**Background**
People who talk to a voice assistant at their desk want it to have a presence: something that turns to them, moves about and shows that it is listening. The product is a two-wheeled, self-balancing speaker companion robot. It hears a wake phrase, sends speech to a remote service over the home network, answers aloud and shows its state on its face. It is used indoors at 10 to 35 °C, on desks and tables.

**Goals**
- Drive at 0.3 m/s and turn on the spot.
- Recover its balance after a push that leans it 15°.
- Run for 3 hours on a charge at an average draw of 5 W.
- Reproduce speech from 350 Hz upward.
- Stand unaided when switched off or charging, also on a desk that slopes 5°.
- Keep listening while it charges.

**Constraints**
- Volume: 10,000 a year.
- Size when upright: at most 140 mm wide, 105 mm deep and 175 mm high. At rest it may take up 140 mm of desk depth.
- Mass: at most 650 g.
- Charging: 5 V through a standard USB-C cable, whose plug body needs 12.5 x 6.5 mm free outside the socket. The plug must go in while the robot rests.
- One press on a single control must stop the drives at once, whatever the software does.
- Handling: it must withstand 50 N pressed down on its top, 50 N pulling a wheel outward, and a 20 N fingertip anywhere on its face.
- Tipping over from upright onto the desk must not break it.
- No cable may show.

**Design reasoning**

**Falling, resting and rising**

The body weighs about 0.49 kg by my estimate, with its centre of mass 50 mm above the axle. With the wheels, the robot comes to about 0.56 kg. At the 15° lean of the brief, the moment is 0.49 x 9.81 x 0.050 x sin 15° = 0.062 N m, or 0.031 N m for each drive.

Rest is the harder case. A fold-out stand would need its own drive or a hand each time, so the robot leans back on its lower rear corner. That corner's radius decides whether this works. With the 26 mm radius of the front chin, it would touch down only at about 42°, 21 mm behind the axle, while the weight would act 29 mm behind, and the robot would roll onto its back. With a 10 mm radius it touches at 27°, 29 mm behind the axle, and the weight acts at 19.5 mm. It then needs another 9° to tip: the weight is 9.5 mm ahead of the heel's centre and about 61 mm above it. On a sloping desk its height above the desk counts, about 71 mm, so it stands on slopes up to atan(9.5 / 71) = 7.6°.

Rising from there takes 0.56 x 9.81 x 0.0195 = 0.107 N m, or 0.054 N m for each drive. This sizes the motors.

**Two gearmotors standing on end**

Two 35 mm stepper motors would run without backlash, but at roughly 150 g each they would take the robot past 650 g. I choose brushed 1:48 gearmotors with steel shafts and Hall encoders, 36 g each. They give 0.08 N m at stall, 0.03 N m rated and 200 rpm unloaded. Rising uses two thirds of the stall torque, for a moment only. On a 65 mm wheel, rated torque leaves about 125 rpm, which is 0.43 m/s.

Laid flat, motor and encoder reach 58 mm from the axle. Even a body 105 mm deep has only about 50 mm there with the axle in the middle. So both units stand upright against the body's sides. The battery lies across above them, where its 100 g raises the centre of mass and slows the fall.

Everything hangs on one PC-ABS chassis, moulded front to back, with side slides for the motor seats. Each gearbox pilots its rear bush in the chassis. Two M3 x 25 screws hold it through a 1 mm stamped steel plate, which spreads their pressure over the plastic case, into heat-set inserts.

**Keeping the wheels on**

The moulded rim is pressed on the double-flatted shaft. A press fit alone could creep off, so a DIN 6799 clip sits in a groove of the hub, behind the side panel. At 50 N the 0.9 mm lip beyond the groove sees 50 / (half of π x 8 x 0.9) = 4.4 MPa in shear.

The gearbox's plain bushes carry the wheel in normal use. A collar on the side panel surrounds the hub with 0.6 mm of play, so it doesn't rub. Under a hand's weight the hub sags onto it; I estimate that this starts near 20 N. The tyres run 2 mm clear of the body.

**A skin that can leave its mould**

Ten thousand a year is about forty sets each working day, which suits injection moulding. The body's skin is white ABS with 2.2 mm walls, and its floor and crown slope by 1° as draft.

A single band over front, crown and back can't come off its core, because both side edges turn inward. Left and right halves would release, but their seam would run down the face through window and grille. I part the band across the top instead, 18 mm behind the axle, where the crown meets the rear shoulder. Separate side panels and a top panel fill the openings, with flanges under the shells' rims. The top panel stands on the chassis's pillars, so a hand's weight goes into the chassis.

**Sound out, sound in**

The 50 mm, 3 W loudspeaker needs a closed volume, but two motors stand behind it. Its ABS cup therefore sends two tails between the gearmotors, above and below the motors' inserts, and reaches about 75 cm³. I estimate a resonance near 300 Hz. The grille is hard 0.5 mm stainless strip, stamped and painted, because a fingertip could dent soft sheet.

The closed cup also keeps the loudspeaker's back wave away from the two microphones. These sit on one small board above it, 45 mm apart, each sealed to its port by a squeezed silicone boot. The 1.9 inch display lies behind a smoked acrylic window.

**Charging, power and the stop**

A socket low in the back would face the desk at rest. I put it in the chin, 50° below level. When the robot leans back, the socket is 40 mm above the desk and points 23° down.

The pack holds 7.4 V x 2.6 Ah = 19 Wh. One controller balances; a separate 65 x 30 mm computer, stacked on the main board, handles speech, so a busy voice program can't hold up the balance loop. Each motor draws 1.2 A at stall, under the driver's 1.25 A limit, and both together take 2.4 A of the 3 A fuse. The electronics draw through it too, so the peak with a nearly empty pack must be worked out before the fuse is settled. Any button press, or a charging cable, clears a latch that puts the motor driver to sleep and opens the motors' supply without software. Two rows of nine slots in the back let air in above the heel and out at the shoulder.

**Leads and order of assembly**

No lead crosses a wheel joint. The motors' leads pass through open notches in the chassis's sides. Three of the face's four leads lie in fenced lanes along the floor, and the charging lead lies between the lanes. All four slide in with the front shell, so no plug has to pass a hole.

Gearmotors, switch board, battery, main board and voice computer go on the chassis first. Then come the side panels, wheels, clips and top panel. The front shell, built up separately, slides on and takes four screws. The last plugs go in from behind, and the rear shell closes the body with four more.

Taking off the rear shell gives access to the main board, the voice computer and their plugs. The battery lies deeper: rear shell, voice computer, main board and strap must come off, 18 screws in all. I accept this for the compact body.

**Check against the brief**

- Size: met. Upright 126 x 92.6 x 156 mm against 140 x 105 x 175 mm, and about 126 mm deep at rest against 140 mm.
- Mass: met on estimates. The budget is 490 g, but my tally of the pieces is about 560 g, which I use for the loads. The limit is 650 g.
- Speed: met by calculation, 0.43 m/s at rated torque against 0.3 m/s. Turning on the spot follows from two separate drives.
- Recovery from 15°: to be tested. The torque is there, 0.031 N m of the 0.08 N m at stall for each drive, but the wheels must also outrun the fall.
- Running time: to be tested. 19 Wh / 5 W gives 3.8 h before conversion losses.
- Speech from 350 Hz: to be tested.
- Standing at rest: met by calculation, on slopes up to 7.6° against 5°.
- Charging at rest while listening: the plug's 12.5 x 6.5 mm body has its room, 40 mm above the desk, but its push would tip the robot backward, so a hand must hold the body meanwhile. The buyer has yet to say whether that will do. The charging circuit is to be tested.
- Stop: provided in hardware, to be tested. The controller can arm the latch anew, so the circuit must keep a faulty program from doing so unasked.
- 50 N on the top, 50 N on a wheel and 20 N on the face: to be tested. The clip's lip has margin on paper, 4.4 MPa against about 20 MPa for ABS in shear. The grille's bending stress between its holes is still to be worked out.
- Tipping over: to be tested.
- Hidden cables: missed. Besides the charging cable, the face's leads can be seen through the lower slots, about 5 mm behind them. A dark screen that lets air through must be added there.
- Use in a room at 35 °C: to be tested, while it charges and listens.
- Volume: the moulded and stamped parts suit 10,000 a year.

Some weak spots remain. If the stop is pressed or power fails while it balances, the robot falls, and once flat it can't get up; I must ask the buyer whether a hand may set it up again. Gear backlash of up to 3° lets the tread move 1.7 mm, so it will rock slightly. The two motor plugs are alike and can be swapped; the final test of motor directions must catch that.

design.py (build123d, millimetres) builds the pieces and their assembly, and ends with product, the parts list, where each made piece names the folder of its shop programs. Its other words: bodies: what moves as one, the first standing still; joins: how the copies of a body hold; joints: a tree, each at 0 in the pose drawn; holds_by: the pair that keeps a setting, or hand, or load; flexible: thin and springy; stops: copies that meet at the end of a range; rolls: how it runs on the floor; cables: drawn only; order: each copy with the way it comes from, and how far; show: about six seconds of the product at work; set: formed after fitting; along: threaded on before the wire is fixed; yearly: how many are made in a year; spec: the ratings, loads, sizes and flows of such a product; drives: what moves each axis; balances: it walks, flies, swims or balances. Part 1 of 2:

FILE: design.py
import functools
from math import cos, hypot, radians, sin, tan

from build123d import *

X, Y, Z = Vector(1, 0, 0), Vector(0, 1, 0), Vector(0, 0, 1)
ADD, CUT, CLIP, PRIVATE = Mode.ADD, Mode.SUBTRACT, Mode.INTERSECT, Mode.PRIVATE
FRONT, REAR = -1, 1
SIDES = (1, -1)

# Skin
HALF_W, HALF_D, BOTTOM, TOP, EDGE_R = 39, 46, 15.5, 156, 7
WALL, SKIN_DRAFT, DRAFT, GAP = 2.2, 1, 0.6, 0.2
SHOULDER = {FRONT: [(28, 40), (48, 28), (20, 21)], REAR: [(44, 40), (22, 49)]}  # radius and turn of each arc
CHIN_R = {FRONT: 26, REAR: 10}  # the rear one is the heel that it parks on
SPLIT = 18  # the band parts where the crown meets the rear shoulder
SIDE_SEAM, FLANGE_LAP = 6.7, 1.5
FLANGE_X, REBATE_X, BACKING_Z, KEY_PITCH, LEAD_IN = 35.5, 37.5, (52, 114), 20, (0.3, 1.5)
PANEL_INNER = HALF_W - WALL
VENT, VENTS, VENT_PITCH, VENT_Z = (16, 2), (9, 2), (5, 90), 81
LID_W, LID_CORNER = 61.4, 5
LID_END = {FRONT: (40.3, 138.8, 38), REAR: (41.7, 138.8, 26)}  # y, z and slope of each end
LID_FLANGE, LID_FLANGE_Y = (2.3, 3.6), (-31, 33)
FLUTES, FLUTE_PITCH, FLUTE_W, FLUTE_DEEP = (25.5, 14.6, 9.6, 5.4, 2.6), 2.65, 1, 0.5
SIDE_AXIS_Y, SIDE_FLUTE_Z, LID_FLUTE_Y, LID_FLUTE_SCALE = 4, 125.5, -28, 0.82
BUTTON_Z, BUTTON_D, BUTTON_RING_D, BUTTON_TOP, BUTTON_TRAVEL = 78.6, 7.4, 11, 40.6, 0.25
BUTTON_SEAT, BUTTON_PLAY, BUTTON_LIFT, BUTTON_FLANGE, BUTTON_POST = 36.7, 0.2, 0.2, (9.8, 8.8, 1.1), (5, 1.2)

# Face
INNER_FACE = WALL - HALF_D
WINDOW, WINDOW_R, WINDOW_T, WINDOW_Z = (61, 32), 6, 1.5, 115.5
APERTURE, APERTURE_Y, APERTURE_LAND, GASKET_W = (45, 24.4), -42.1, 0.5, 3.1
PORT_D, PORT_X, PORT_Z = 8, 22.5, 90.3
SPEAKER_Z, SURROUND_D, SURROUND_CREASE_D, GRILLE_VIEW_D, GRILLE_D, GRILLE_T = 61, 56, 51.6, 46.6, 49.6, 0.5
GRILLE_HOLE, GRILLE_PITCH, GRILLE_KEY = 1, 1.8, (4, 1.4)
GRILLE_Y, LEDGE_Y, STUDS, STUD_R, STUD_D, STUD_HEAD = -44.1, (-43, -40.5), 6, 26.5, 1.8, (3, 1)
MESH_T, MESH_FLANGE_D, MESH_HOLE, MESH_PITCH = 0.3, 11, 0.4, 0.7
USB_ANGLE, USB_OPENING, USB_THROAT = 50, (9.4, 3.7), 0.4
USB_SHELL = (8.94, 3.26, 7.5)  # USB Type-C receptacle, upright

# Wheels
AXLE_Z, TYRE_W, TYRE_GAP, RIM_R, RIM_BORE_R, SEAT_R = 32.5, 22, 2, 26, 21.6, 24.2
SPOKES, SPOKE_W, SPOKE_ROOT_R, SPOKE_Z, SPOKE_PHASE = 5, 11.2, 14.4, (16.3, 19.3), 64
TREAD_R, GROOVES, GROOVE_W, GROOVE_DEEP, GROOVE_PHASE = 65, 20, 1, 0.6, 1
WHEEL_X = HALF_W + TYRE_GAP
HUB_D, HUB_X, CRUSH_R, CRUSH, TYRE_STRETCH, TYRE_WALL, BEAD = 9.2, 34.95, 0.4, 0.1, 1.04, 2.3, (4, 54.4)
CLIP_GROOVE_D, CLIP_D, CLIP_T, CLIP_X, CLIP_SEAT_X = 8, 16, 1, 35.85, 37.2  # DIN 6799
COLLAR_D, COLLAR_X, COLLAR_PLAY = 13.6, 46, 1.2

# Gearmotors: TT pattern
GEARBOX, GEARBOX_X, MOTOR_TOP = (22.4, 37, 18.8), 34, 53
SHAFT_D, SHAFT_FLATS, SHAFT_OUT, BUSH_D, NUB = 5.4, 3.7, 9, 7.2, (11, 4)
MOTOR_HOLES = [(s * 8.75, 20.6) for s in SIDES]
ENCODER, ENCODER_SHIFT, ENCODER_LEAD, ENCODER_PITCH = (23, 15, 1.2), 1.5, 11.3, 2
CHEEK_X, MOTOR_X = GEARBOX_X - GEARBOX[2], GEARBOX_X - GEARBOX[2] / 2

# Chassis
PLATE_Y, PLATE_X, PLATE_Z, RIB = (19, 21), 34.5, (21, 141), 1.3
WEB_Y, CHANNEL_TOP, PLATE_WINDOW = (-15, -13), 88.5, (26, 16, 128.5)
CHANNEL_STEP = [(9, 66), (3, 58.3), (WEB_Y[0], 57.9)]  # y and z: above the motors' seats the channel is only a rim
PACK, PACK_Z, PACK_PLAY, CRADLE_WALL = (68, 37, 19), 105.2, 0.6, 1.3
LEDGE_X, LEDGE_H, LEDGE_POCKET = 10, 8, (9, 4.4, 3.4)  # the ledges that hold the motors' inserts
PILLARS, PILLAR_Y, PILLAR_D, WELL_D, SPIGOT = [(s * 20, 134.2) for s in SIDES], -28, 9.4, 6.2, 1.2
PILLAR_PILOT, WING_Y = 13.2, -14
REAR_BOSSES, REAR_BOSS_Y = [(s * 28.5, z) for z in (129.5, 26) for s in SIDES], 30
FEET, FOOT_Z = [(s * 9, -14) for s in SIDES], 18.33
PANEL_SCREW_Z, PANEL_BOSS_X, DOWEL_Z, DOWEL_D = (33, 46), FLANGE_X, (56, 120), 2
STRAP, STRAP_EAR, STRAP_HOLES = (58, 22, 2.2), (6.4, 1.6), [(s * 16, t * 15.7) for s in SIDES for t in SIDES]
SADDLE_Y, FORK_X = (-16, 12), 8
MOTOR_LEAD_Z, LANE_X, LANE_W = 90, 21, 8.4
PLATE_MID = sum(PLATE_Y) / 2

# Screws, sheet and foam
SMALL, LARGE, INSERT_D = 2.2, 2.9, 4
PILOT, CLEAR, BOSS = {SMALL: 1.75, LARGE: 2.3}, {SMALL: 2.5, LARGE: 3.2}, {SMALL: 5, LARGE: 6}
STEEL_T, FOAM_T, THIN_FOAM_T, SQUEEZE, PAD = 1, 2, 1, 0.7, (50, 14)
SQUEEZED = SQUEEZE * FOAM_T

# Boards and modules
PCB_T, BOARD_Y, MAIN_Z = 1.6, 27, 84
MAIN_STEPS = [(26.1, -52, -7), (30, -7, 38.5), (14.5, 38.5, 52.5)]  # half width, lower and upper end of foot, middle and antenna tongue
MAIN_HOLES = [(s * x, y) for x, y in ((22, -41.5), (18, -3), (26.5, 35)) for s in SIDES]
MAIN_PLUGS = {"display": (-16, -48), "charge": (-1.5, -48), "speaker": (7.5, -48), "mic": (18.5, -48),
              "button": (-25.5, -2.5), "left": (-25.5, 9), "right": (25.5, 9), "battery": (24, 23)}
COMPUTER, COMPUTER_Z, COMPUTER_HOLES = (65, 30, 1.4), 62, [(s * 29, t * 11.5) for s in SIDES for t in SIDES]
HEADER, HEADER_SOCKET_H = (50.8, 5.08, 2.5), 8.6  # Raspberry Pi 40-pin header
COMPUTER_Y, COMPUTER_THREAD = BOARD_Y + PCB_T + HEADER_SOCKET_H + HEADER[2], 6
SWITCH_X, SWITCH_H, SWITCH_SPAN, SWITCH_HOLES = 32.4, 1.5, (-8.3, 6.6), [(PLATE_MID - SIDE_AXIS_Y, z - BUTTON_Z) for z in (77, 82.6)]
SWITCH_WIRES, SWITCH_PITCH = (9, -0.85), 3.6
CHARGE_W, CHARGE_SPAN, CHARGE_DEEP, CHARGE_WIRES, CHARGE_PITCH = 29, (-6.6, 4), 0.15 + USB_SHELL[2], (0, -4.7), 3.7
CHARGE_SEAT_X, CHARGE_NOTCH, CHARGE_BACKING_X, LIGHT_AT, LIGHT_D, LIGHT_WALL = 12, (1.8, 1.2), 6.2, (8.6, 0), 3, 1
DISPLAY, GLASS, DISPLAY_HOLES = (62, 29, 1.2), (51, 28, 2), [(s * 28.5, t * 12) for s in SIDES for t in SIDES]
DISPLAY_PINS_X, DISPLAY_PITCH, DISPLAY_BOSS_D = 29.2, 2.54, 4.6
DISPLAY_Y = APERTURE_Y + SQUEEZE * THIN_FOAM_T + GLASS[2]
SPEAKER_D, SPEAKER_RIM, SPEAKER_TURN = 50, 2, -150
CUP_R, CUP_W, CUP_FLANK, CUP_DEEP, CUP_WALL, CUP_EAR = 28, 65.6, 60, 23.2, 1.2, (6.4, 2)
CUP_EARS, CUP_RIBS = [(s * 30.3, t * 19.5) for s in SIDES for t in SIDES], (35, 145, 215, 325)
TAIL_W, TAIL_Y, TAILS = 24.6, 23.5, [(35.5, 47.8), (58.4, 85)]  # two tails of the cup fill the chassis's channel
GROMMET, GROMMET_LIP, GROMMET_PITCH, GROMMET_SQUEEZE = (5, 7), 1, 2, 0.3
CUP_Y = LEDGE_Y[1] + SQUEEZED
BOOT_NOSE_D, BOOT_TUBE, BOOT_NECK, BOOT_SQUEEZE = 12.6, (6, 8.4), 2, 0.4
BAR_Y, BAR_SPAN, BAR_LOBE_R, BAR_HOLES, MIC_HOLE, MIC_OFFSET, MIC_PLUG = -38.6, (-0.4, 10.1), 6, [(s * 12.5, 5.7) for s in SIDES], 0.5, 0.71, (0, 5.4)
PACK_Y = PLATE_Y[1] - SQUEEZED - PACK[1] / 2
CRADLE_Y = PACK_Y - PACK[1] / 2 - SQUEEZED


def slope(angle):
    return tan(radians(angle))


def rearward(x, y, z):
    return Plane((x, y, z), x_dir=-X, z_dir=Y)


def forward(x, y, z):
    return Plane((x, y, z), x_dir=X, z_dir=-Y)


def outward(side, x, y, z):
    return Plane((side * x, y, z), x_dir=side * Y, z_dir=side * X)


def pin(at, way, length, d, draft=0.0, mode=ADD):
    """A round feature, d across at its start, that widens along its way by the draft."""
    plane = Plane(at, z_dir=way)
    add(Solid.make_cone(d / 2, d / 2 + length * slope(draft), length, plane) if draft else Solid.make_cylinder(d / 2, length, plane), mode=mode)


def flare(sketch, length, draft=DRAFT, mode=ADD):
    """Extrudes a sketch from its narrow end, so that it widens by the draft."""
    for face in sketch.sketch_local.faces():
        root = Face(face.outer_wire().offset_2d(length * slope(draft), Kind.INTERSECTION))
        root = root if root.normal_at().Z > 0 else -root
        solid = Solid.extrude_taper(root, Z * length, draft).mirror(Plane.XY.offset(length / 2))
        add(sketch.workplanes[0] * solid, mode=mode)


def boss(top, way, length, screw, deep):
    """A screw boss that runs from its top face along its way, with pilot hole and lead-in."""
    pin(top, way, length, BOSS[screw], DRAFT)
    pilot(top, way, screw, deep)


def pilot(top, way, screw, deep):
    pin(top, way, deep, PILOT[screw], -DRAFT, CUT)
    pin(top, way, 0.5, PILOT[screw] + 0.6, -45, CUT)


def floor_z(y):
    return BOTTOM + abs(y - SPLIT) * slope(SKIN_DRAFT)


def chin_centre(end):
    y = end * (HALF_D - CHIN_R[end])
    return y, floor_z(y) + CHIN_R[end] / cos(radians(SKIN_DRAFT))


def usb_plane(deep=0.0):
    """Square to the chin at the charging port, so deep under the skin."""
    out = Vector(0, -cos(radians(USB_ANGLE)), -sin(radians(USB_ANGLE)))
    return Plane(Vector(0, *chin_centre(FRONT)) + out * (CHIN_R[FRONT] - deep), x_dir=X, z_dir=out)


@functools.cache
def half_profile(end, inset):
    """The side view of the front or rear part of the body, so far inside the skin."""
    reach, rise, turned = 0, 0, 0
    for r, turn in SHOULDER[end]:
        reach += r * (cos(radians(turned)) - cos(radians(turned + turn)))
        rise += r * (sin(radians(turned + turn)) - sin(radians(turned)))
        turned += turn
    shoulder_z = TOP - abs(end * (HALF_D - reach) - SPLIT) * slope(SKIN_DRAFT) - rise
    face, skin_t = end * (HALF_D - inset), inset / cos(radians(SKIN_DRAFT))
    with BuildSketch() as profile:
        with BuildLine():
            edge = Line((face, chin_centre(end)[1]), (face, shoulder_z))
            chin = JernArc(edge @ 0, (0, -1), CHIN_R[end] - inset, -end * (90 - SKIN_DRAFT))
            for r, turn in SHOULDER[end]:
                edge = JernArc(edge @ 1, edge % 1, r - inset, end * turn)
            Polyline(edge @ 1, (SPLIT, TOP - skin_t), (SPLIT, BOTTOM + skin_t), chin @ 1)
        make_face()
    return Plane.YZ * profile.sketch


@functools.cache
def band(inset, x0=-60, x1=60, ends=(FRONT, REAR)):
    """The side view, so far inside the skin, drawn across from x0 to x1."""
    with BuildPart() as part:
        for end in ends:
            extrude(Pos(x0, 0, 0) * half_profile(end, inset), x1 - x0, dir=X)
    return part.part


@functools.cache
def skin(end, inset=0.0):
    """The front or rear part of the body as one solid, so far inside the skin."""
    with BuildPart() as part:
        add(band(inset, inset - HALF_W, HALF_W - inset, (end,)))
        sides = part.faces().sort_by(Axis.X)
        fillet([e for e in sides[0].edges() + sides[-1].edges() if abs(e.center().Y - SPLIT) > 0.01], EDGE_R - inset)
    return part.part


@functools.cache
def lid_room(end, gap=0.0):
    """The top panel's outline, square to the shoulder at its end; it widens toward the split as draft."""
    y, z, lean = LID_END[end]
    up = Vector(0, -end * sin(radians(lean)), cos(radians(lean)))
    plane = Plane((0, end * y, z), x_dir=-end * X, z_dir=(-end * X).cross(up))
    spread, length, widest = slope(3), 75, LID_W / 2 - gap
    half = widest - abs(end * y - SPLIT) * slope(DRAFT) - 0.3
    with BuildPart() as part:
        with BuildSketch(plane.offset(-70)) as outline:
            Polygon((-half, gap), (half, gap), (half + spread * length, length), (-half - spread * length, length), align=None)
            fillet(outline.vertices().group_by(Axis.Y)[0], LID_CORNER - gap)
        extrude(amount=90)
        with BuildSketch():
            tip = widest - length * slope(DRAFT)
            Polygon((-widest, SPLIT), (widest, SPLIT), (tip, SPLIT + end * length), (-tip, SPLIT + end * length), align=None)
        extrude(amount=TOP + 20, dir=Z, mode=CLIP)
        add(band(-10, ends=(end,)) - band(4), mode=CLIP)
    return part.part


@functools.cache
def side_room(side):
    """The opening that a side panel fills."""
    return band(SIDE_SEAM, *sorted((side * FLANGE_X, side * 60)))


@functools.cache
def rebate(inset, less=0.0, mouth=0.0):
    """The room behind the shells' rims that the side panels' flanges fill; it narrows from its mouth at the split as draft."""
    with BuildPart() as part:
        with BuildSketch():
            half = [(REBATE_X - less - abs(y - SPLIT) * slope(0.55), y) for y in (-HALF_D, SPLIT - LEAD_IN[1], SPLIT + LEAD_IN[1], HALF_D)]
            half[1:3] = [half[1], (REBATE_X - less + mouth, SPLIT), half[2]] if mouth else [(REBATE_X - less, SPLIT)]
            Polygon(*half, *[(-x, y) for x, y in half[::-1]], align=None)
        extrude(amount=TOP, dir=Z)
        add(band(inset), mode=CLIP)
    return part.part


def flutes(shorten=1.0):
    for k in range(1 - len(FLUTES), len(FLUTES)):
        with Locations((k * FLUTE_PITCH, 0)):
            SlotOverall(FLUTES[abs(k)] * shorten, FLUTE_W, rotation=90)


def shell(end):
    """The bare wall of one shell, with the ribs that back the side panels' flanges."""
    with BuildPart() as ribs:
        for side in SIDES:
            for z in BACKING_Z:
                for x0, x1, tip in ((FLANGE_X - 1.6, FLANGE_X - 0.2, 36.5), (FLANGE_X - 0.8, 38, 41.3)):
                    with BuildSketch(Plane((0, end * tip, 0), x_dir=X, z_dir=end * Y), mode=PRIVATE) as outline:
                        with Locations((side * (x0 + x1) / 2, -end * z)):
                            Rectangle(x1 - x0, 8 if tip < 40 else 2.4)
                    flare(outline, 9)
        add(skin(end, WALL / 2), mode=CLIP)
    with BuildPart() as part:
        add(skin(end))
        add(skin(end, WALL), mode=CUT)
        add([side_room(1), side_room(-1), lid_room(end)], mode=CUT)
        add(rebate(SIDE_SEAM - FLANGE_LAP - 0.3, mouth=LEAD_IN[0]), mode=CUT)
        with BuildSketch(Plane.YZ):  # lead-in for the top panel's flanges
            Polygon((SPLIT, TOP - WALL + LEAD_IN[0]), (SPLIT, TOP - WALL - LEAD_IN[0]), (SPLIT + 2 * end * LEAD_IN[1], TOP - WALL - LEAD_IN[0]), align=None)
        extrude(amount=HALF_W - EDGE_R - 0.02, both=True, mode=CUT)
        add(ribs.part)
    return part.part


@functools.cache
def window_outline(grow):
    with BuildPart() as part:
        with BuildSketch(rearward(0, -HALF_D - 4, WINDOW_Z)):
            RectangleRounded(WINDOW[0] + 2 * grow, WINDOW[1] + 2 * grow, WINDOW_R + grow)
        extrude(amount=14)
    return part.part


def cup_outline(inset=0.0):
    """The speaker cup's rim: two arcs, four flanks that clear the microphones, and two upright sides."""
    r, x, c, s = CUP_R - inset, CUP_W / 2 - inset, cos(radians(CUP_FLANK)), sin(radians(CUP_FLANK))
    with BuildSketch(mode=PRIVATE) as outline:
        with BuildLine():
            for side in SIDES:
                ThreePointArc((r * c, side * r * s), (0, side * r), (-r * c, side * r * s))
                Polyline((side * r * c, r * s), (side * x, (r - x * c) / s), (side * x, (x * c - r) / s), (side * r * c, -r * s))
        make_face()
        fillet(outline.vertices().filter_by(lambda v: abs(v.X) > x - 0.01), 4 - inset)
    return outline.sketch


def stud_spots():
    return [(STUD_R * cos(radians(k * 360 / STUDS)), SPEAKER_Z + STUD_R * sin(radians(k * 360 / STUDS))) for k in range(STUDS)]


def charge_spot(up, deep=0.0):
    """y and z of a point so far up the charge board, and so deep behind its front face."""
    spot = usb_plane(CHARGE_DEEP + deep).from_local_coords((0, up))
    return spot.Y, spot.Z


def light_pocket(d=LIGHT_D, wall=LIGHT_WALL):
    """Thins the chin in front of the charge light, which glows through it."""
    with BuildPart() as part:
        pin(usb_plane(wall).from_local_coords(LIGHT_AT) - Y * 3, Y, 9, d, DRAFT)
        add(band(wall), mode=CLIP)
    return part.part


@functools.cache
def make_front_shell():
    port, stop = usb_plane(), CHARGE_SPAN[1] - CHARGE_NOTCH[1] + 0.1
    with BuildPart() as seats:  # the charge board lies on their slopes, and their stops stand in its notches
        (foot_y, foot_z), (top_y, top_z) = charge_spot(CHARGE_SPAN[0]), charge_spot(stop, PCB_T)
        with BuildSketch(forward(0, foot_y, top_z + 1), mode=PRIVATE) as outline:
            with GridLocations(2 * CHARGE_SEAT_X, 1, 2, 1):
                Rectangle(1.05, 16, align=(Align.CENTER, Align.MAX))
        flare(outline, 20)
        with BuildSketch(Plane.YZ):
            Polygon((foot_y, BOTTOM), (foot_y, foot_z), charge_spot(stop), (top_y, top_z), (-HALF_D, top_z + 0.3), (-HALF_D, BOTTOM), align=None)
        extrude(amount=HALF_W, both=True, mode=CLIP)
    with BuildPart() as inside:
        with BuildSketch(forward(0, LEDGE_Y[1], SPEAKER_Z), mode=PRIVATE) as outline:  # a rib backs the gasket under the cup's rim
            add(cup_outline(0.05))
        flare(outline, 5)
        with BuildSketch(rearward(0, LEDGE_Y[1] - 5, SPEAKER_Z), mode=PRIVATE) as outline:
            add(cup_outline(RIB))
        flare(outline, 5, mode=CUT)
        pin((0, LEDGE_Y[1], SPEAKER_Z), -Y, 5, SURROUND_D + 4, DRAFT)
        add(window_outline(1.3) - band(2 * WINDOW_T))
        with BuildSketch(forward(0, APERTURE_Y, WINDOW_Z), mode=PRIVATE) as outline:
            RectangleRounded(APERTURE[0] + 2 * GASKET_W, APERTURE[1] + 2 * GASKET_W, 1 + GASKET_W)
        flare(outline, 3)
        for x, z in CUP_EARS:
            pin((x, CUP_Y, SPEAKER_Z + z), -Y, 7, BOSS[SMALL], DRAFT)
        for side in SIDES:
            pin((side * PORT_X, INNER_FACE + BOOT_NECK, PORT_Z), -Y, 4, BOOT_NOSE_D + 2.3, DRAFT)
        for x, z in BAR_HOLES:
            pin((x, BAR_Y, PORT_Z + z), -Y, 7, BOSS[SMALL], DRAFT)
        for x, z in PILLARS:
            pin((x, PILLAR_Y, z), -Y, 16, BOSS[LARGE], DRAFT)
        add(seats.part)
        with BuildSketch(forward(0, 6, FOOT_Z + 1.7), mode=PRIVATE) as outline:  # fences keep the leads in their lanes
            with GridLocations(2 * LANE_X, 1, 2, 1), GridLocations(LANE_W + RIB, 1, 2, 1):
                Rectangle(0.95, 5, align=(Align.CENTER, Align.MAX))
        flare(outline, 38, 0.55)
        add(skin(FRONT, WALL / 2), mode=CLIP)
    with BuildPart() as part:
        add(shell(FRONT))
        add(inside.part)
        # Flat seat of the display's gasket, and the display's bosses
        with BuildSketch(rearward(0, APERTURE_Y, WINDOW_Z)):
            RectangleRounded(APERTURE[0] + 2 * GASKET_W + 0.3, APERTURE[1] + 2 * GASKET_W + 0.3, 1.15 + GASKET_W)
        extrude(amount=1.5, mode=CUT)
        for x, z in DISPLAY_HOLES:
            pin((x, DISPLAY_Y, WINDOW_Z + z), -Y, 3.8, DISPLAY_BOSS_D, DRAFT)
        # Window recess, and the aperture behind it, which opens at 45 degrees toward the viewer
        add(window_outline(0.1) - band(WINDOW_T), mode=CUT)
        with BuildSketch(forward(0, APERTURE_Y - APERTURE_LAND, WINDOW_Z), mode=PRIVATE) as outline:
            RectangleRounded(*APERTURE, 1)
        extrude(outline.sketch, -APERTURE_LAND, mode=CUT)
        flare(outline, 2, 45, CUT)
        # Recess for the surround, collar under the grille, sound opening
        pin((0, LEDGE_Y[0], SPEAKER_Z), -Y, 4, SURROUND_D + 0.3, DRAFT, CUT)
        pin((0, GRILLE_Y, SPEAKER_Z), Y, 2, GRILLE_D - 0.2)
        pin((0, GRILLE_Y, SPEAKER_Z), Y, 4, SPEAKER_D - 5, DRAFT, CUT)
        for x, z in stud_spots():  # the surround's studs are staked flush into the counterbores
            pin((x, LEDGE_Y[0], z), Y, 2, STUD_D + 0.1, mode=CUT)
            pin((x, LEDGE_Y[1], z), -Y, STUD_HEAD[1], STUD_HEAD[0] + 0.1, mode=CUT)
        for side in SIDES:  # port, with the seat of its mesh and boot
            pin((side * PORT_X, -HALF_D, PORT_Z), Y, WALL, PORT_D, mode=CUT)
            pin((side * PORT_X, INNER_FACE, PORT_Z), -Y, 0.5, PORT_D + 1, -45, CUT)
            pin((side * PORT_X, INNER_FACE, PORT_Z), Y, BOOT_NECK, BOOT_NOSE_D + 0.1, 2, CUT)
        # Charging port: passes a USB Type-C plug
        for way, deep in ((port.z_dir, 1), (-port.z_dir, WALL + 0.6)):
            with BuildSketch(Plane(usb_plane(USB_THROAT).origin, x_dir=X, z_dir=way), mode=PRIVATE) as outline:
                SlotOverall(*USB_OPENING)
            flare(outline, deep, USB_ANGLE + 3, mode=CUT)
        add(light_pocket(), mode=CUT)
        # Pilots, and countersinks in the floor
        for x, z in CUP_EARS:
            pilot((x, CUP_Y, SPEAKER_Z + z), -Y, SMALL, 5.2)
        for x, z in BAR_HOLES:
            pilot((x, BAR_Y, PORT_Z + z), -Y, SMALL, 5.6)
        for x, z in DISPLAY_HOLES:
            pilot((x, DISPLAY_Y, WINDOW_Z + z), -Y, SMALL, 5.6)
        for x, z in PILLARS:
            pilot((x, PILLAR_Y, z), -Y, LARGE, PILLAR_PILOT)
        for x, y in FEET:
            pin((x, y, BOTTOM), Z, 4, 3.4, mode=CUT)
            pin((x, y, floor_z(y) + 1.66), -Z, 2, 3.4, 45, CUT)
    return part.part


@functools.cache
def vents():
    """Air comes in above the heel and leaves at the shoulder, past the charger and both computers."""
    with BuildPart() as part:
        with BuildSketch(forward(0, HALF_D, VENT_Z), mode=PRIVATE) as outline:
            with GridLocations(*VENT_PITCH, *VENTS):
                SlotOverall(*VENT, rotation=90)
        flare(outline, 8)
    return part.part


@functools.cache
def make_rear_shell():
    with BuildPart() as inside:
        for x, z in REAR_BOSSES:
            pin((x, REAR_BOSS_Y - SPIGOT, z), Y, 18, PILLAR_D, DRAFT)
        add(skin(REAR, WALL / 2), mode=CLIP)
    with BuildPart() as keys:  # they slide over the front shell's floor
        with BuildSketch(rearward(0, SPLIT - 4, BOTTOM + WALL + 1.4), mode=PRIVATE) as outline:
            with GridLocations(KEY_PITCH, 1, 2, 1):
                Rectangle(RIB, 2.2)
        flare(outline, HALF_D - SPLIT + 4)
        with BuildSketch(rearward(0, SPLIT, BOTTOM + WALL), mode=PRIVATE) as outline:
            with GridLocations(KEY_PITCH, 1, 2, 1):
                Rectangle(RIB, 1.6)
        flare(outline, HALF_D - SPLIT)
        add(band(WALL / 2), mode=CLIP)
    with BuildPart() as part:
        add(shell(REAR))
        add([inside.part, keys.part])
        for x, z in REAR_BOSSES:
            pin((x, REAR_BOSS_Y + 2, z), Y, 16, WELL_D, DRAFT, CUT)
            pin((x, REAR_BOSS_Y, z), -Y, 2, BOSS[LARGE] + 0.2, 12, CUT)
            pin((x, REAR_BOSS_Y, z), Y, 2, CLEAR[LARGE], mode=CUT)
        add(vents(), mode=CUT)
    return part.part


@functools.cache
def make_top_panel():
    with BuildPart() as flanges:
        add(band(LID_FLANGE[0]) - band(LID_FLANGE[1]))
        for end in (FRONT, REAR):
            add((band(WALL / 2) - band(LID_FLANGE[1])) & lid_room(end, GAP))
        with BuildSketch(Plane.XY.offset(135)):
            with Locations((0, sum(LID_FLANGE_Y) / 2)):
                Rectangle(LID_W + 2 * FLANGE_LAP - 0.6, LID_FLANGE_Y[1] - LID_FLANGE_Y[0])
                Rectangle(LID_W - 5, 100, mode=CUT)
        extrude(amount=25, mode=CLIP)
    with BuildPart() as saddles:  # they stand on the chassis's pillars
        for x, z in PILLARS:
            for y in SADDLE_Y:
                with BuildSketch(Plane.XY.offset(z + 2.6), mode=PRIVATE) as outline:
                    with Locations((x, y)):
                        Rectangle(11, 1.1)
                flare(outline, 20)
            pin((x, PILLAR_Y - SPIGOT, z), Y, 50, PILLAR_D, DRAFT, CUT)
        # Two forks straddle the chassis's plate, and hold the panel while the shells slide over it
        with BuildSketch(Plane.XY.offset(PLATE_Z[1] - 2.6), mode=PRIVATE) as outline:
            with Locations(*[(side * FORK_X, PLATE_MID) for side in SIDES]):
                Rectangle(1.1, 8)
        flare(outline, 17)
        with BuildSketch(Plane.YZ):
            jaw = (PLATE_Y[1] - PLATE_Y[0]) / 2 + 0.05
            half = [(jaw, PLATE_Z[1] + GAP), (jaw, PLATE_Z[1] - 1.8), (jaw + 0.8, PLATE_Z[1] - 2.6)]
            Polygon(*[(PLATE_MID + y, z) for y, z in half], *[(PLATE_MID - y, z) for y, z in half[::-1]], align=None)
        extrude(amount=FORK_X + 2, both=True, mode=CUT)
        add(band(WALL / 2), mode=CLIP)
    with BuildPart() as grooves:
        with BuildSketch(Plane.XY.offset(135)):
            with Locations((0, LID_FLUTE_Y)):
                flutes(LID_FLUTE_SCALE)
        extrude(amount=25)
        add(band(FLUTE_DEEP), mode=CUT)
    with BuildPart() as part:
        for end in (FRONT, REAR):
            add((band(0, ends=(end,)) - band(WALL)) & lid_room(end, GAP))
        add([flanges.part, saddles.part])
        add(grooves.part, mode=CUT)
    return part.part


def side_panel():
    seam = SIDE_SEAM + GAP
    with BuildPart() as part:
        add(band(seam, FLANGE_X, HALF_W))
        add(band(0, FLANGE_X, HALF_W) & rebate(SIDE_SEAM - FLANGE_LAP, 0.1))
        add(band(seam + 1.4, FLANGE_X, PANEL_INNER), mode=CUT)
        with BuildSketch(outward(1, HALF_W, SIDE_AXIS_Y, SIDE_FLUTE_Z)):
            flutes()
        extrude(amount=-FLUTE_DEEP, mode=CUT)
        # Behind the wheel. The collar runs 0.6 clear of the hub, and bears it under an overload
        pin((COLLAR_X, 0, AXLE_Z), -X, COLLAR_X - HALF_W, COLLAR_D, DRAFT)
        pin((PANEL_INNER, 0, AXLE_Z), X, COLLAR_X - PANEL_INNER, HUB_D + COLLAR_PLAY, DRAFT, CUT)
        pin((COLLAR_X, 0, AXLE_Z), -X, 0.5, HUB_D + COLLAR_PLAY + 1, -45, CUT)
        with BuildSketch(outward(1, FLANGE_X, 0, AXLE_Z)):  # seat of the wheel's clip, and its way in from below
            SlotArc(Edge.make_line((0, 0), (0, -AXLE_Z)), CLIP_D + 0.6)
        extrude(amount=CLIP_SEAT_X - FLANGE_X, mode=CUT)
        with BuildPart(mode=CUT):
            with Locations((FLANGE_X, 0, BOTTOM)):
                Box(2 * (HALF_W - FLANGE_X), CLIP_D + 0.6, 2 * (SIDE_SEAM + 2))
            add(band(seam), mode=CUT)
        for y, z in MOTOR_HOLES:  # room for the motor screws' heads
            pin((PANEL_INNER, y, AXLE_Z + z), X, 0.6, 7, -30, CUT)
        for z in PANEL_SCREW_Z:
            pin((PANEL_BOSS_X, PLATE_MID, z), X, 2, 7.4)
            pin((HALF_W - 2, PLATE_MID, z), X, 2, 4.8, mode=CUT)
            pin((PANEL_BOSS_X, PLATE_MID, z), X, 2, CLEAR[SMALL], mode=CUT)
        # A round socket and a slotted one take the chassis's dowels
        for z, slot in zip(DOWEL_Z, (0, 0.6)):
            for d, mode in ((DOWEL_D + 2.4, ADD), (DOWEL_D + 0.1, CUT)):
                with BuildSketch(outward(1, PLATE_X, PLATE_MID, z)):
                    SlotOverall(d + slot, d, rotation=90) if slot else Circle(d / 2)
                extrude(amount=PANEL_INNER - PLATE_X, mode=mode)
    return part.part


@functools.cache
def make_button_panel():
    with BuildPart() as part:
        add(side_panel())
        pin((HALF_W, SIDE_AXIS_Y, BUTTON_Z), X, 0.8, BUTTON_RING_D)
        fillet(part.faces().filter_by(Axis.X).filter_by_position(Axis.X, HALF_W + 0.7, HALF_W + 0.9).edges(), 0.6)
        # Seat and guide of the button. The seat stands clear of its flange, and two posts key it and stand on the switch board, so that the panel can't press the switch
        seat = BUTTON_SEAT + BUTTON_LIFT
        pin((seat, SIDE_AXIS_Y, BUTTON_Z), -X, 1, BUTTON_RING_D, mode=CUT)
        pin((BUTTON_SEAT, SIDE_AXIS_Y, BUTTON_Z), X, 4, BUTTON_D + BUTTON_PLAY, mode=CUT)
        with BuildSketch(outward(1, SWITCH_X + PCB_T, SIDE_AXIS_Y, BUTTON_Z)):
            with GridLocations(1, BUTTON_FLANGE[1] + 2 * GAP + BUTTON_POST[1], 1, 2):
                Rectangle(*BUTTON_POST)
        extrude(amount=seat - SWITCH_X - PCB_T)
    return part.part


@functools.cache
def make_plain_panel():
    with BuildPart() as part:
        add(side_panel())
        mirror(about=Plane.YZ, mode=Mode.REPLACE)
    return part.part


@functools.cache
def make_button():
    high, (d, flats, thick), stem = BUTTON_TOP - BUTTON_SEAT, BUTTON_FLANGE, BUTTON_SEAT - SWITCH_X - PCB_T - SWITCH_H
    with BuildPart() as part:
        pin((0, 0, 0), Z, high, BUTTON_D)
        fillet(part.faces().sort_by(Axis.Z)[-1].edges(), 0.5)
        pin((0, 2.3, high), -Z, 0.3, 1, mode=CUT)  # finger mark
        with BuildSketch():  # keyed flange, coring, and the stem that stands on the switch
            Circle(d / 2)
            Rectangle(d, flats, mode=CLIP)
        extrude(amount=-thick)
        pin((0, 0, -thick), Z, thick + high - 1.6, 5.2, -DRAFT, CUT)
        pin((0, 0, -stem), Z, stem + high - 1.5, 2.4, DRAFT)
    return part.part


@functools.cache
def make_window():
    with BuildPart() as part:
        add(band(0) - band(WINDOW_T))
        add(window_outline(-0.05), mode=CLIP)
    return part.part


@functools.cache
def surround_ring():
    seat, crown, lip, skirt = GRILLE_Y - GRILLE_T - 0.05, -HALF_D - 0.5, GRILLE_VIEW_D / 2, GRILLE_D / 2 + 0.2
    rim, crease = SURROUND_D / 2, SURROUND_CREASE_D / 2
    with BuildPart() as part:
        with BuildSketch(Plane.XY.offset(SPEAKER_Z)):
            with BuildLine():
                Polyline((crease, crown), (lip, seat - 0.6), (lip, seat), (skirt, seat), (skirt, LEDGE_Y[0]), (rim, LEDGE_Y[0]), (rim, -HALF_D))
                TangentArc((crease, crown), (rim, -HALF_D), tangent=X)
            make_face()
        revolve(axis=Axis((0, 0, SPEAKER_Z), Y))
        add(band(-0.7), mode=CLIP)  # its lower edge follows the chin
        for x, z in stud_spots():  # studs, and the notch for the grille's key
            pin((x, LEDGE_Y[0], z), Y, LEDGE_Y[1] - LEDGE_Y[0] - STUD_HEAD[1], STUD_D)
        with BuildSketch(rearward(0, seat, SPEAKER_Z + GRILLE_D / 2)):
            Rectangle(GRILLE_KEY[0] + 0.3, 2 * GRILLE_KEY[1] + 0.3)
        extrude(amount=2, mode=CUT)
    return part.part


@functools.cache
def make_surround():
    with BuildPart() as part:
        add(surround_ring())
        for x, z in stud_spots():  # heads, staked with a hot tool behind the shell's ledge
            pin((x, LEDGE_Y[1], z), -Y, STUD_HEAD[1], STUD_HEAD[0])
    return part.part


def staggered(pitch, radius):
    """Upright columns of holes, every other one shifted by half a pitch."""
    n, step = int(radius / pitch * 1.2) + 1, pitch * cos(radians(30))
    spots = [(i * step, (j + i % 2 / 2) * pitch) for i in range(-n, n + 1) for j in range(-n, n + 1)]
    return [p for p in spots if hypot(*p) <= radius]


GRILLE_HOLES, MESH_HOLES = staggered(GRILLE_PITCH, GRILLE_VIEW_D / 2 - 0.2), staggered(MESH_PITCH, 3.1)


@functools.cache
def grille_blank():
    with BuildSketch() as blank:
        Circle(GRILLE_D / 2)
        with Locations((0, GRILLE_D / 2)):  # key
            RectangleRounded(GRILLE_KEY[0], 2 * GRILLE_KEY[1], 0.5)
    return blank.sketch


@functools.cache
def make_grille():
    holes = [Wire.make_circle(GRILLE_HOLE / 2, Plane(spot)) for spot in GRILLE_HOLES]
    with BuildPart() as part:
        extrude(Face(grille_blank().wire(), holes), GRILLE_T, dir=Z, clean=False)
    return part.part


@functools.cache
def mesh_form(inset, rim=MESH_FLANGE_D / 2):
    """All that lies under the port mesh's front face (inset 0) or back face (inset MESH_T)."""
    wall, root, dome, high, shoulder = PORT_D / 2 - 0.1, 0.6, 12, 2.8, 0.8
    with BuildPart() as part:
        with BuildSketch(Plane.XZ) as section:
            with Locations((0, high - dome)):
                Circle(dome - inset)
            with Locations((0, -2)):
                Rectangle(wall - inset, 6, align=Align.MIN, mode=CLIP)
                Rectangle(rim, 2 - inset, align=Align.MIN)
            corners = section.vertices().filter_by(lambda v: abs(v.X - wall + inset) < 0.01).sort_by(Axis.Y)
            fillet(corners[-1], shoulder - inset)
            fillet(section.vertices().filter_by(lambda v: abs(v.X - wall + inset) < 0.01).sort_by(Axis.Y)[0], root + inset)
        revolve(axis=Axis.Z)
    return part.part


@functools.cache
def make_port_mesh():
    with BuildPart() as part:
        add(mesh_form(0))
        add(mesh_form(MESH_T, MESH_FLANGE_D), mode=CUT)
        with BuildSketch():
            with Locations(*MESH_HOLES):
                Circle(MESH_HOLE / 2)
        extrude(amount=4, mode=CUT)
    return part.part


def shaft_section():
    Circle(SHAFT_D / 2)
    Rectangle(SHAFT_FLATS, SHAFT_D, mode=CLIP)


@functools.cache
def make_rim():
    hub_end, shaft_end, face = HUB_X - WHEEL_X, GEARBOX_X + SHAFT_OUT - WHEEL_X, TYRE_W - 0.4
    with BuildPart() as star:
        with BuildSketch(Plane.XY.offset(SPOKE_Z[0])) as outline:
            RegularPolygon(SPOKE_ROOT_R, SPOKES, major_radius=False, rotation=SPOKE_PHASE)
            with PolarLocations(0, SPOKES, SPOKE_PHASE):
                Rectangle(RIM_BORE_R + 0.9, SPOKE_W + 0.8, align=(Align.MIN, Align.CENTER))
            fillet(outline.vertices().filter_by(lambda v: hypot(v.X, v.Y) < SPOKE_ROOT_R + 2), 1)
        extrude(amount=SPOKE_Z[1] - SPOKE_Z[0])
        chamfer(star.faces().sort_by(Axis.Z)[-1].edges(), 0.6)
    with BuildPart() as part:
        with BuildSketch(Plane.XZ) as barrel:
            Polygon((RIM_BORE_R, SPOKE_Z[1]), (RIM_BORE_R, SPOKE_Z[0]), (RIM_BORE_R + 1, 0.4), (RIM_R, 0.4), (RIM_R, 1.95), (SEAT_R, 2.1), (SEAT_R, TYRE_W - 2.1),
                    (RIM_R, TYRE_W - 1.95), (RIM_R, face), (RIM_R - 1.2, face), align=None)
            fillet(barrel.vertices().group_by(Axis.Y)[-1], 0.5)
        revolve(axis=Axis.Z)
        add(star.part)
        # Hub and ribs
        pin((0, 0, hub_end), Z, SPOKE_Z[0] - hub_end, HUB_D, DRAFT)
        chamfer(part.faces().sort_by(Axis.Z)[0].edges(), 0.3)
        with BuildSketch(Plane.XY.offset(CLIP_X - WHEEL_X)):  # groove for a DIN 6799 clip
            Circle(HUB_D)
            Circle(CLIP_GROOVE_D / 2, mode=CUT)
        extrude(amount=CLIP_T + 0.05, mode=CUT)
        with BuildSketch(Plane.XY.offset(7), mode=PRIVATE) as outline:
            with PolarLocations((RIM_BORE_R + HUB_D / 2) / 2, SPOKES, SPOKE_PHASE):
                Rectangle(RIM_BORE_R - HUB_D / 2 + 2, RIB)
        flare(outline, SPOKE_Z[0] - 7)
        # The bore takes the TT gearmotor's double-flatted shaft; six crush ribs without draft grip it by 0.2
        with BuildSketch(Plane((0, 0, shaft_end), x_dir=X, z_dir=-Z), mode=PRIVATE) as outline:
            shaft_section()
        flare(outline, shaft_end - hub_end, mode=CUT)
        with BuildSketch(Plane.XY.offset(shaft_end)):
            with GridLocations(SHAFT_FLATS + 2 * (CRUSH_R - CRUSH), 2, 2, 2):
                Circle(CRUSH_R)
            with GridLocations(1, SHAFT_D + 2 * (CRUSH_R - CRUSH), 1, 2):
                Circle(CRUSH_R)
        extrude(amount=hub_end - shaft_end)
        pin((0, 0, hub_end), Z, 0.8, SHAFT_D + 0.6, -45, CUT)
        pin((0, 0, shaft_end), Z, SPOKE_Z[0] - shaft_end, SHAFT_FLATS - 0.5, -DRAFT, CUT)
    return part.part


@functools.cache
def tread(inset):
    """The tyre's crown, shoulders and side walls as a full body, so far under their surface."""
    mid = TYRE_W / 2
    with BuildPart() as part:
        with BuildSketch(Plane.XZ) as section:
            with Locations((AXLE_Z - TREAD_R, mid)):
                Circle(TREAD_R - inset)
            with Locations((0, inset)):
                Rectangle(AXLE_Z + 1, TYRE_W - 2 * inset, align=Align.MIN, mode=CLIP)
            fillet(section.vertices().filter_by(lambda v: v.X > RIM_R and abs(v.Y - mid) > 1), 3.6 - inset)
        revolve(axis=Axis.Z)
    return part.part


def tyre_hollow():
    """The room between the tyre's beads."""
    with BuildPart() as part:
        add(tread(TYRE_WALL))
        for z in (0, TYRE_W - BEAD[0]):
            pin((0, 0, z), Z, BEAD[0], BEAD[1], mode=CUT)
        pin((0, 0, 0), Z, TYRE_W, round(2 * SEAT_R / TYRE_STRETCH, 1))
    return part.part


@functools.cache
def make_tyre():
    with BuildPart() as groove:
        with BuildSketch(Plane((0, 0, TYRE_W / 2), x_dir=Z, z_dir=-X).offset(RIM_R + 2)):
            with BuildLine():
                for rise in (GROOVE_W, 0):
                    for side in SIDES:
                        ThreePointArc((0, rise - 1.8), (side * 3.6, rise + 0.4), (side * 8.4, rise + 0.7))
                for side in SIDES:
                    Line((side * 8.4, 0.7), (side * 8.4, 0.7 + GROOVE_W))
            make_face()
        extrude(amount=6)
        add(tread(GROOVE_DEEP), mode=CUT)
    with BuildPart() as part:
        add(tread(0))
        add(tyre_hollow(), mode=CUT)
        for z, way in ((2.05, -Z), (TYRE_W - 2.05, Z)):  # seats of the rim's flanges
            pin((0, 0, z), way, 2.1, 2 * RIM_R + 0.1, 6, CUT)
        with PolarLocations(0, GROOVES, GROOVE_PHASE):
            add(groove.part, mode=CUT)
    return part.part


@functools.cache
def make_chassis():
    y0, y1 = PLATE_Y
    with BuildPart() as channel:  # its cheeks seat the gearboxes
        with BuildSketch(Plane.XY.offset(PLATE_Z[0])):
            half = [(CHEEK_X, WEB_Y[0]), (CHEEK_X, 12), (CHEEK_X + 0.3, y0 - 0.8), (CHEEK_X + 1.1, y0)]
            Polygon(*half, *[(-x, y) for x, y in half[::-1]], align=None)
        extrude(amount=CHANNEL_TOP - PLATE_Z[0])
        with BuildSketch(Plane.YZ):
            bottom, top = PLATE_Z[0] + (y0 - WEB_Y[0]) * slope(DRAFT), CHANNEL_TOP - (y0 - CHANNEL_STEP[0][0]) * slope(DRAFT)
            Polygon((WEB_Y[0], bottom), (y0, PLATE_Z[0]), (y0, CHANNEL_TOP), (CHANNEL_STEP[0][0], top), *CHANNEL_STEP, align=None)
        extrude(amount=PLATE_X, both=True, mode=CLIP)
    with BuildPart() as part:
        with BuildSketch(rearward(0, y0, sum(PLATE_Z) / 2)):
            RectangleRounded(2 * PLATE_X - 3, PLATE_Z[1] - PLATE_Z[0], 5)
            with Locations((0, -5)):
                RectangleRounded(2 * PLATE_X, PLATE_Z[1] - PLATE_Z[0] - 26, 2)
            with Locations((0, PLATE_WINDOW[2] - sum(PLATE_Z) / 2)):
                RectangleRounded(*PLATE_WINDOW[:2], 3, mode=CUT)
        extrude(amount=y1 - y0)
        add(channel.part)
        with BuildSketch(rearward(0, WEB_Y[1], CHANNEL_TOP - 2.4), mode=PRIVATE) as outline:
            RectangleRounded(2 * (CHEEK_X - 2), CHANNEL_TOP, 1, align=(Align.CENTER, Align.MAX))
        flare(outline, y1 - WEB_Y[1], mode=CUT)
        # Battery cradle, open to the rear
        for grow, y, mode in ((CRADLE_WALL, CRADLE_Y - CRADLE_WALL, ADD), (0, CRADLE_Y, CUT)):
            with BuildSketch(rearward(0, y, PACK_Z), mode=PRIVATE) as outline:
                RectangleRounded(PACK[0] + PACK_PLAY + 2 * grow, PACK[2] + PACK_PLAY + 2 * grow, 1 + grow)
            flare(outline, y1 - y, mode=mode)
        for x, z in STRAP_HOLES:
            pin((x, y1 - 7.2, PACK_Z + z), Y, 5.6, BOSS[SMALL], DRAFT)
            pilot((x, y1, PACK_Z + z), -Y, SMALL, 5.8)
        # Wings on the cradle and on the pillars back the side panels where a hand grips them
        tip = PANEL_INNER - (PLATE_MID - WING_Y) * slope(0.55)
        for root, z in (((PACK[0] + PACK_PLAY) / 2 + 1, PACK_Z), (PILLARS[0][0] + PILLAR_D / 2 - 0.6, PILLARS[0][1])):
            with BuildSketch(rearward(0, WING_Y, z), mode=PRIVATE) as outline:
                with GridLocations(root + tip, 1, 2, 1):
                    Rectangle(tip - root, RIB)
            flare(outline, PLATE_MID - WING_Y, 0.55)
        # Pillars to the front shell, bosses for the rear shell
        for x, z in PILLARS:
            pin((x, PILLAR_Y - SPIGOT, z), Y, y1 - PILLAR_Y + SPIGOT, PILLAR_D, DRAFT)
            pin((x, y0 - 0.8, z), Y, 0.8, PILLAR_D + 0.7, 45)
            pin((x, PILLAR_Y, z), -Y, 2, BOSS[LARGE] + 0.2, 12, CUT)
            pin((x, PILLAR_Y + 2, z), Y, y1 - PILLAR_Y, WELL_D, DRAFT, CUT)
            pin((x, PILLAR_Y, z), Y, 2, CLEAR[LARGE], mode=CUT)
        for x, z in REAR_BOSSES:
            boss((x, REAR_BOSS_Y, z), -Y, REAR_BOSS_Y - y0, LARGE, 9.5)
        # Bosses for the main board
        for x, z in MAIN_HOLES:
            boss((x, BOARD_Y, MAIN_Z + z), -Y, BOARD_Y - y1, SMALL, BOARD_Y - y1)
        for side in SIDES:
            for z in PANEL_SCREW_Z:
                pin((side * PANEL_BOSS_X, PLATE_MID, z), -side * X, 7.2, BOSS[SMALL])
                pilot((side * PANEL_BOSS_X, PLATE_MID, z), -side * X, SMALL, 5.8)
            for z in DOWEL_Z:
                pin((side * PLATE_X, PLATE_MID, z), side * X, 1.7, DOWEL_D - 0.05)
                pin((side * (PLATE_X + 1.7), PLATE_MID, z), side * X, 0.4, DOWEL_D - 0.05, -45)
            # Motor seat: pilot for the bush, and a cored ledge with seats for two heat-set inserts
            ledge_z, length = AXLE_Z + MOTOR_HOLES[0][1], -2 * WEB_Y[1]
            with BuildSketch(forward(0, WEB_Y[1] + length, ledge_z), mode=PRIVATE) as outline:
                tip, root = LEDGE_X + length * slope(DRAFT), CHEEK_X - 0.8
                with Locations((side * (tip + root) / 2, 0)):
                    Rectangle(root - tip, LEDGE_H)
            flare(outline, length)
            with BuildSketch(outward(side, CHEEK_X - LEDGE_POCKET[2], 0, ledge_z), mode=PRIVATE) as outline:
                RectangleRounded(*LEDGE_POCKET[:2], 1)
            flare(outline, LEDGE_POCKET[2], 2, CUT)
            pin((side * CHEEK_X, 0, AXLE_Z), -side * X, 2.2, BUSH_D + 0.2, mode=CUT)
            for y, z in MOTOR_HOLES:
                pin((side * CHEEK_X, y, AXLE_Z + z), -side * X, CHEEK_X - LEDGE_X + 0.1, INSERT_D, mode=CUT)
        with Locations((PLATE_X, PLATE_MID, BUTTON_Z + SWITCH_SPAN[0] - 0.4)):  # the switch board lies on this edge
            Box(2 * (PLATE_X - SWITCH_X), y1 - y0, MOTOR_LEAD_Z - BUTTON_Z - SWITCH_SPAN[0], align=(Align.CENTER, Align.CENTER, Align.MIN), mode=CUT)
        for _, z in SWITCH_HOLES:
            pin((SWITCH_X, PLATE_MID, BUTTON_Z + z), -X, 7, BOSS[SMALL])
            pilot((SWITCH_X, PLATE_MID, BUTTON_Z + z), -X, SMALL, 5.6)
        # Tall bosses for the voice computer, cored from the front
        for x, z in COMPUTER_HOLES:
            boss((x, COMPUTER_Y, COMPUTER_Z + z), -Y, COMPUTER_Y - y1, SMALL, COMPUTER_THREAD)
            pin((x, COMPUTER_Y - COMPUTER_THREAD, COMPUTER_Z + z), -Y, COMPUTER_Y - COMPUTER_THREAD - y0 + 2, CLEAR[SMALL], DRAFT, CUT)
        # Feet with seats for heat-set inserts
        for x, y in FEET:
            pin((x, y, FOOT_Z), Z, 8.6, 8)
            pin((x, y, FOOT_Z), Z, 6.6, INSERT_D, mode=CUT)
        # Open notches for the motors' leads, and a window for the speaker cup's lower tail
        with BuildSketch(rearward(0, y0, MOTOR_LEAD_Z)):
            with GridLocations(2 * PLATE_X, 1, 2, 1):
                RectangleRounded(7, 6.6, 1)
        extrude(amount=y1 - y0, mode=CUT)
        with BuildSketch(rearward(0, WEB_Y[0], 0)):
            low, high = TAILS[0]
            with Locations((0, (low + high) / 2)):
                RectangleRounded(TAIL_W + 0.8, high - low + 0.8, 3)
        extrude(amount=WEB_Y[1] - WEB_Y[0], mode=CUT)
    return part.part

def grommet_slot(grow=0.0):
    """The notch in the cup's rim that the grommet slides into, seen from outside."""
    with BuildSketch(mode=PRIVATE) as outline:
        with BuildLine():
            r, deep = GROMMET[0] / 2 + grow, GROMMET[1]
            Polyline((r, deep), (r + 0.2, 0), (-r - 0.2, 0), (-r, deep))
            ThreePointArc((-r, deep), (0, deep + r), (r, deep))
        make_face()
    return outline.sketch


def grommet_plane(r):
    """In the speaker cup's wall beside the loudspeaker's terminals, so far from the middle."""
    out = Y.rotate(Axis.Z, SPEAKER_TURN)
    return Plane(out * r, x_dir=Z.cross(out), z_dir=out)


def cup_room(inset):
    """The cup's tub and its two tails as one solid, so far under their outer faces."""
    with BuildPart() as part:
        extrude(cup_outline(inset), CUP_DEEP - inset, dir=Z, taper=DRAFT)
        for low, high in TAILS:
            with BuildSketch(Plane.XY.offset(CUP_DEEP - inset)):
                with Locations((0, (low + high) / 2 - SPEAKER_Z)):
                    RectangleRounded(TAIL_W - 2 * inset, high - low - 2 * inset, 4 - inset)
            extrude(amount=TAIL_Y - CUP_Y - CUP_DEEP, taper=DRAFT)
            chamfer(part.faces().filter_by(Axis.Z).filter_by_position(Axis.Y, low - SPEAKER_Z, high - SPEAKER_Z).sort_by(Axis.Z)[-1].edges(), 1.5 - 0.6 * inset)
    return part.part


def backing_profile():
    """A rib of the cup, seen from the side: it backs the charge board beside the socket, and its toe keeps the board up."""
    toe, under = CHARGE_SPAN[0] - 0.1, SPEAKER_Z - CUP_R
    (toe_y, toe_z), (top_y, top_z) = charge_spot(toe), charge_spot(CHARGE_SPAN[1] + 0.3, PCB_T)
    corners = [(CUP_Y, under + 1.3), (CUP_Y, top_z + 0.1), (top_y, top_z), charge_spot(toe, PCB_T), (toe_y, toe_z), (toe_y + 3, toe_z + 0.1), (CUP_Y + CUP_DEEP - 3, under + 1.8)]
    return [(z - SPEAKER_Z, y - CUP_Y) for y, z in corners]


@functools.cache
def make_speaker_cup():  # a shut box of 75 cm3 behind the loudspeaker
    with BuildPart() as backing:
        with BuildSketch(Plane((0, -CUP_R, CUP_DEEP), x_dir=X, z_dir=-Z), mode=PRIVATE) as outline:
            with GridLocations(2 * CHARGE_BACKING_X, 1, 2, 1):
                Rectangle(1.1, 24)
        flare(outline, CUP_DEEP)
        with BuildSketch(Plane.YZ):
            Polygon(*backing_profile(), align=None)
        extrude(amount=CUP_R, both=True, mode=CLIP)
    with BuildPart() as ribs:  # their steps centre the loudspeaker and press its rim on the gasket
        for r, z in ((SPEAKER_D / 2 - 2, SPEAKER_RIM), (SPEAKER_D / 2 + 0.15, 0.5)):
            with BuildSketch(Plane.XY.offset(z), mode=PRIVATE) as outline:
                for angle in CUP_RIBS:
                    with PolarLocations(r, 1, angle):
                        Rectangle(9, 0.95, align=(Align.MIN, Align.CENTER))
            flare(outline, CUP_DEEP - z if z == SPEAKER_RIM else SPEAKER_RIM - z + 0.1, 0.55)
        add(cup_room(CUP_WALL / 2), mode=CLIP)
    with BuildPart() as part:
        add(cup_room(0))
        with BuildSketch():
            for x, y in CUP_EARS:
                SlotArc(Edge.make_line((x * 0.8, y * 0.6), (x, y)), CUP_EAR[0])
            pierce([(p, CLEAR[SMALL]) for p in CUP_EARS])
        extrude(amount=CUP_EAR[1])
        with BuildSketch(Plane.XY.offset(CUP_DEEP)):  # fences of the leads' lanes
            with GridLocations(2 * LANE_X, 1, 2, 1), GridLocations(LANE_W + RIB, 1, 2, 1):
                Rectangle(RIB, 24)
        extrude(amount=2.8)
        add(backing.part)
        add(cup_room(CUP_WALL), mode=CUT)
        add(ribs.part)
        extrude(grommet_plane(CUP_R - 2) * grommet_slot(), 3, dir=grommet_plane(0).z_dir, mode=CUT)
    return part.part


@functools.cache
def make_boot():  # a duct from the port to its microphone, squeezed 14% between the mesh's flange and the board
    bore, tube = [d / 2 for d in BOOT_TUBE]
    nose, top = MESH_T - BOOT_SQUEEZE, BAR_Y - INNER_FACE + BOOT_SQUEEZE
    with BuildPart() as part:
        with BuildSketch(Plane.XZ):
            Polygon((bore, nose), (BOOT_NOSE_D / 2, nose), (BOOT_NOSE_D / 2, BOOT_NECK), (tube, BOOT_NECK), (tube, top), (bore, top), align=None)
        revolve(axis=Axis.Z)
    return part.part


CLAMP_HOLES = [((0, NUB[0]), NUB[1] + 0.2), *[(p, 3.2) for p in MOTOR_HOLES]]


def pierce(holes):
    for spot, d in holes:
        with Locations(spot):
            Circle(d / 2, mode=CUT)


@functools.cache
def make_motor_clamp():
    with BuildPart() as part:
        with BuildSketch() as outline:
            Polygon((-4, 6.8), (4, 6.8), (12.6, 18), (12.6, 24.4), (-12.6, 24.4), (-12.6, 18), align=None)
            fillet(outline.vertices(), 3)
            pierce(CLAMP_HOLES)
        extrude(amount=STEEL_T)
    return part.part


@functools.cache
def make_battery_strap():  # it shuts the cradle, and keeps the cells from the main board's pins
    (w, h, t), (ear, ear_t), lip_y = STRAP, STRAP_EAR, (PACK[2] + PACK_PLAY) / 2 - 0.5
    with BuildPart() as part:
        with BuildSketch():
            RectangleRounded(w, h, 2)
            for x, y in STRAP_HOLES:
                SlotArc(Edge.make_line((x, y / 2), (x, y)), ear + 2)
        extrude(amount=t)
        with BuildSketch(Plane.XY.offset(t)):  # ribs
            with GridLocations(abs(STRAP_HOLES[0][0]) / 2, 1, 5, 1):
                Rectangle(RIB, h - 1)
        extrude(amount=2)
        with BuildSketch():  # lips, which find the cradle's mouth
            with GridLocations(1, 2 * lip_y, 1, 2):
                Rectangle(w - 6, RIB)
        extrude(amount=-2.4, taper=3)
        for x, y in STRAP_HOLES:
            pin((x, y, ear_t), Z, t, 4.8, mode=CUT)
            pin((x, y, 0), Z, t, CLEAR[SMALL], mode=CUT)
    return part.part


@functools.cache
def make_microphone_bar():  # the board that carries both microphones
    with BuildPart() as part:
        with BuildSketch() as outline:
            with Locations((0, sum(BAR_SPAN) / 2)):
                Rectangle(2 * PORT_X, BAR_SPAN[1] - BAR_SPAN[0])
            with GridLocations(2 * PORT_X, 1, 2, 1):
                SlotArc(Edge.make_line((0, 0), (0, BAR_SPAN[1] - BAR_LOBE_R)), 2 * BAR_LOBE_R)
            fillet(outline.vertices().filter_by(lambda v: abs(v.Y - BAR_SPAN[0]) < 0.01), 1.5)
            pierce([*[((s * PORT_X, 0), MIC_HOLE) for s in SIDES], *[(p, CLEAR[SMALL]) for p in BAR_HOLES]])
        extrude(amount=PCB_T)
    return part.part


@functools.cache
def make_speaker_gasket():  # seals the loudspeaker's rim and the cup's
    with BuildPart() as part:
        with BuildSketch():
            add(cup_outline(-0.4))
            Circle(SPEAKER_D / 2 - GASKET_W, mode=CUT)
        extrude(amount=FOAM_T)
    return part.part


@functools.cache
def make_display_gasket():
    with BuildPart() as part:
        with BuildSketch():
            RectangleRounded(APERTURE[0] + 2 * GASKET_W, APERTURE[1] + 2 * GASKET_W, 1 + GASKET_W)
            RectangleRounded(*APERTURE, 1, mode=CUT)
        extrude(amount=THIN_FOAM_T)
    return part.part


@functools.cache
def make_battery_pad():
    with BuildPart() as part:
        with BuildSketch():
            RectangleRounded(*PAD, 2)
        extrude(amount=FOAM_T)
    return part.part


@functools.cache
def make_main_board():
    with BuildPart() as part:
        with BuildSketch() as outline:
            half = [(x, y) for x, *ends in MAIN_STEPS for y in ends]
            Polygon(*half, *[(-x, y) for x, y in half[::-1]], align=None)
            fillet(outline.vertices(), 1.5)
            pierce([(p, CLEAR[SMALL]) for p in MAIN_HOLES])
        extrude(amount=PCB_T)
    return part.part


@functools.cache
def make_charge_board():
    with BuildPart() as part:
        with BuildSketch():
            with Locations((0, sum(CHARGE_SPAN) / 2)):
                Rectangle(CHARGE_W, CHARGE_SPAN[1] - CHARGE_SPAN[0])
            with Locations(*[(side * CHARGE_SEAT_X, CHARGE_SPAN[1]) for side in SIDES]):
                RectangleRounded(CHARGE_NOTCH[0], 2 * CHARGE_NOTCH[1], 0.5, mode=CUT)
        extrude(amount=PCB_T)
    return part.part


@functools.cache
def make_switch_board():
    with BuildPart() as part:
        with BuildSketch():
            with Locations((-5.2, SWITCH_SPAN[0])):
                RectangleRounded(SWITCH_HOLES[0][0] + 8.4, SWITCH_SPAN[1] - SWITCH_SPAN[0], 2, align=Align.MIN)
            pierce([(p, CLEAR[SMALL]) for p in SWITCH_HOLES])
        extrude(amount=PCB_T)
    return part.part


# Bought units
def block(x, y, z, w, h, high, mode=ADD):
    with Locations((x, y, z)):
        Box(w, h, high, align=(Align.CENTER, Align.CENTER, Align.MIN), mode=mode)


def bare_module(w, h, holes):
    with BuildSketch() as outline:
        RectangleRounded(w, h, 1.5)
        pierce(holes)
    return outline.sketch


def motor_section(y, d, flats):
    with BuildSketch(Plane((0, y, -GEARBOX[2] / 2), x_dir=X, z_dir=Y)) as section:
        Circle(d / 2)
        Rectangle(d, flats, mode=CLIP)
    return section.sketch


def make_gearbox():
    w, length, t = GEARBOX
    with BuildPart() as part:
        with BuildSketch() as outline:
            with Locations((0, -w / 2)):
                Rectangle(w, length, align=(Align.CENTER, Align.MIN))
            fillet(outline.vertices().group_by(Axis.Y)[0], 4.5)
            pierce([(p, 3.1) for p in MOTOR_HOLES])
        extrude(amount=-t)
        extrude(motor_section(length - w / 2, w, 17.4), 11, dir=Y)
        extrude(motor_section(length - w / 2 + 2, 20, 15), 9, dir=Y, mode=CUT)
        pin((0, 0, -t - 1), Z, t + 1.7, BUSH_D)
        pin((0, NUB[0], 0), Z, 1.8, NUB[1])
        pin((0, 0, 0.4 - t), Z, t + 1, SHAFT_D + 0.1, mode=CUT)
        pin((0, 0, -12), Z, 4, 14, mode=CUT)
    return part.part


def make_motor():
    start = GEARBOX[1] - GEARBOX[0] / 2 + 2
    with BuildPart() as part:
        extrude(motor_section(start, 20, 15), MOTOR_TOP - 2 - start, dir=Y)
        pin((0, MOTOR_TOP - 2, -GEARBOX[2] / 2), Y, 2, 10)
    return part.part


def make_encoder():
    w, h, t = ENCODER
    with BuildPart() as part:
        with BuildSketch():
            with Locations((ENCODER_SHIFT, 0)):
                RectangleRounded(w, h, 2)
            pierce([((ENCODER_LEAD, (k - 2.5) * ENCODER_PITCH), 1) for k in range(6)])
        extrude(amount=t)
        pin((0, 0, t), Z, 1, 2)
        pin((0, 0, t + 1), Z, 3, 9)
        for side in SIDES:
            block(-6.2, side * 3.4, t, 1.5, 3, 3.6)
    return part.part


def make_output_shaft():
    with BuildPart() as part:
        pin((0, 0, 0.5 - GEARBOX[2]), Z, GEARBOX[2] + 0.7, SHAFT_D)
        pin((0, 0, -11.9), Z, 3.8, 13)  # last gear
        with BuildSketch():
            shaft_section()
        extrude(amount=SHAFT_OUT)
    return part.part
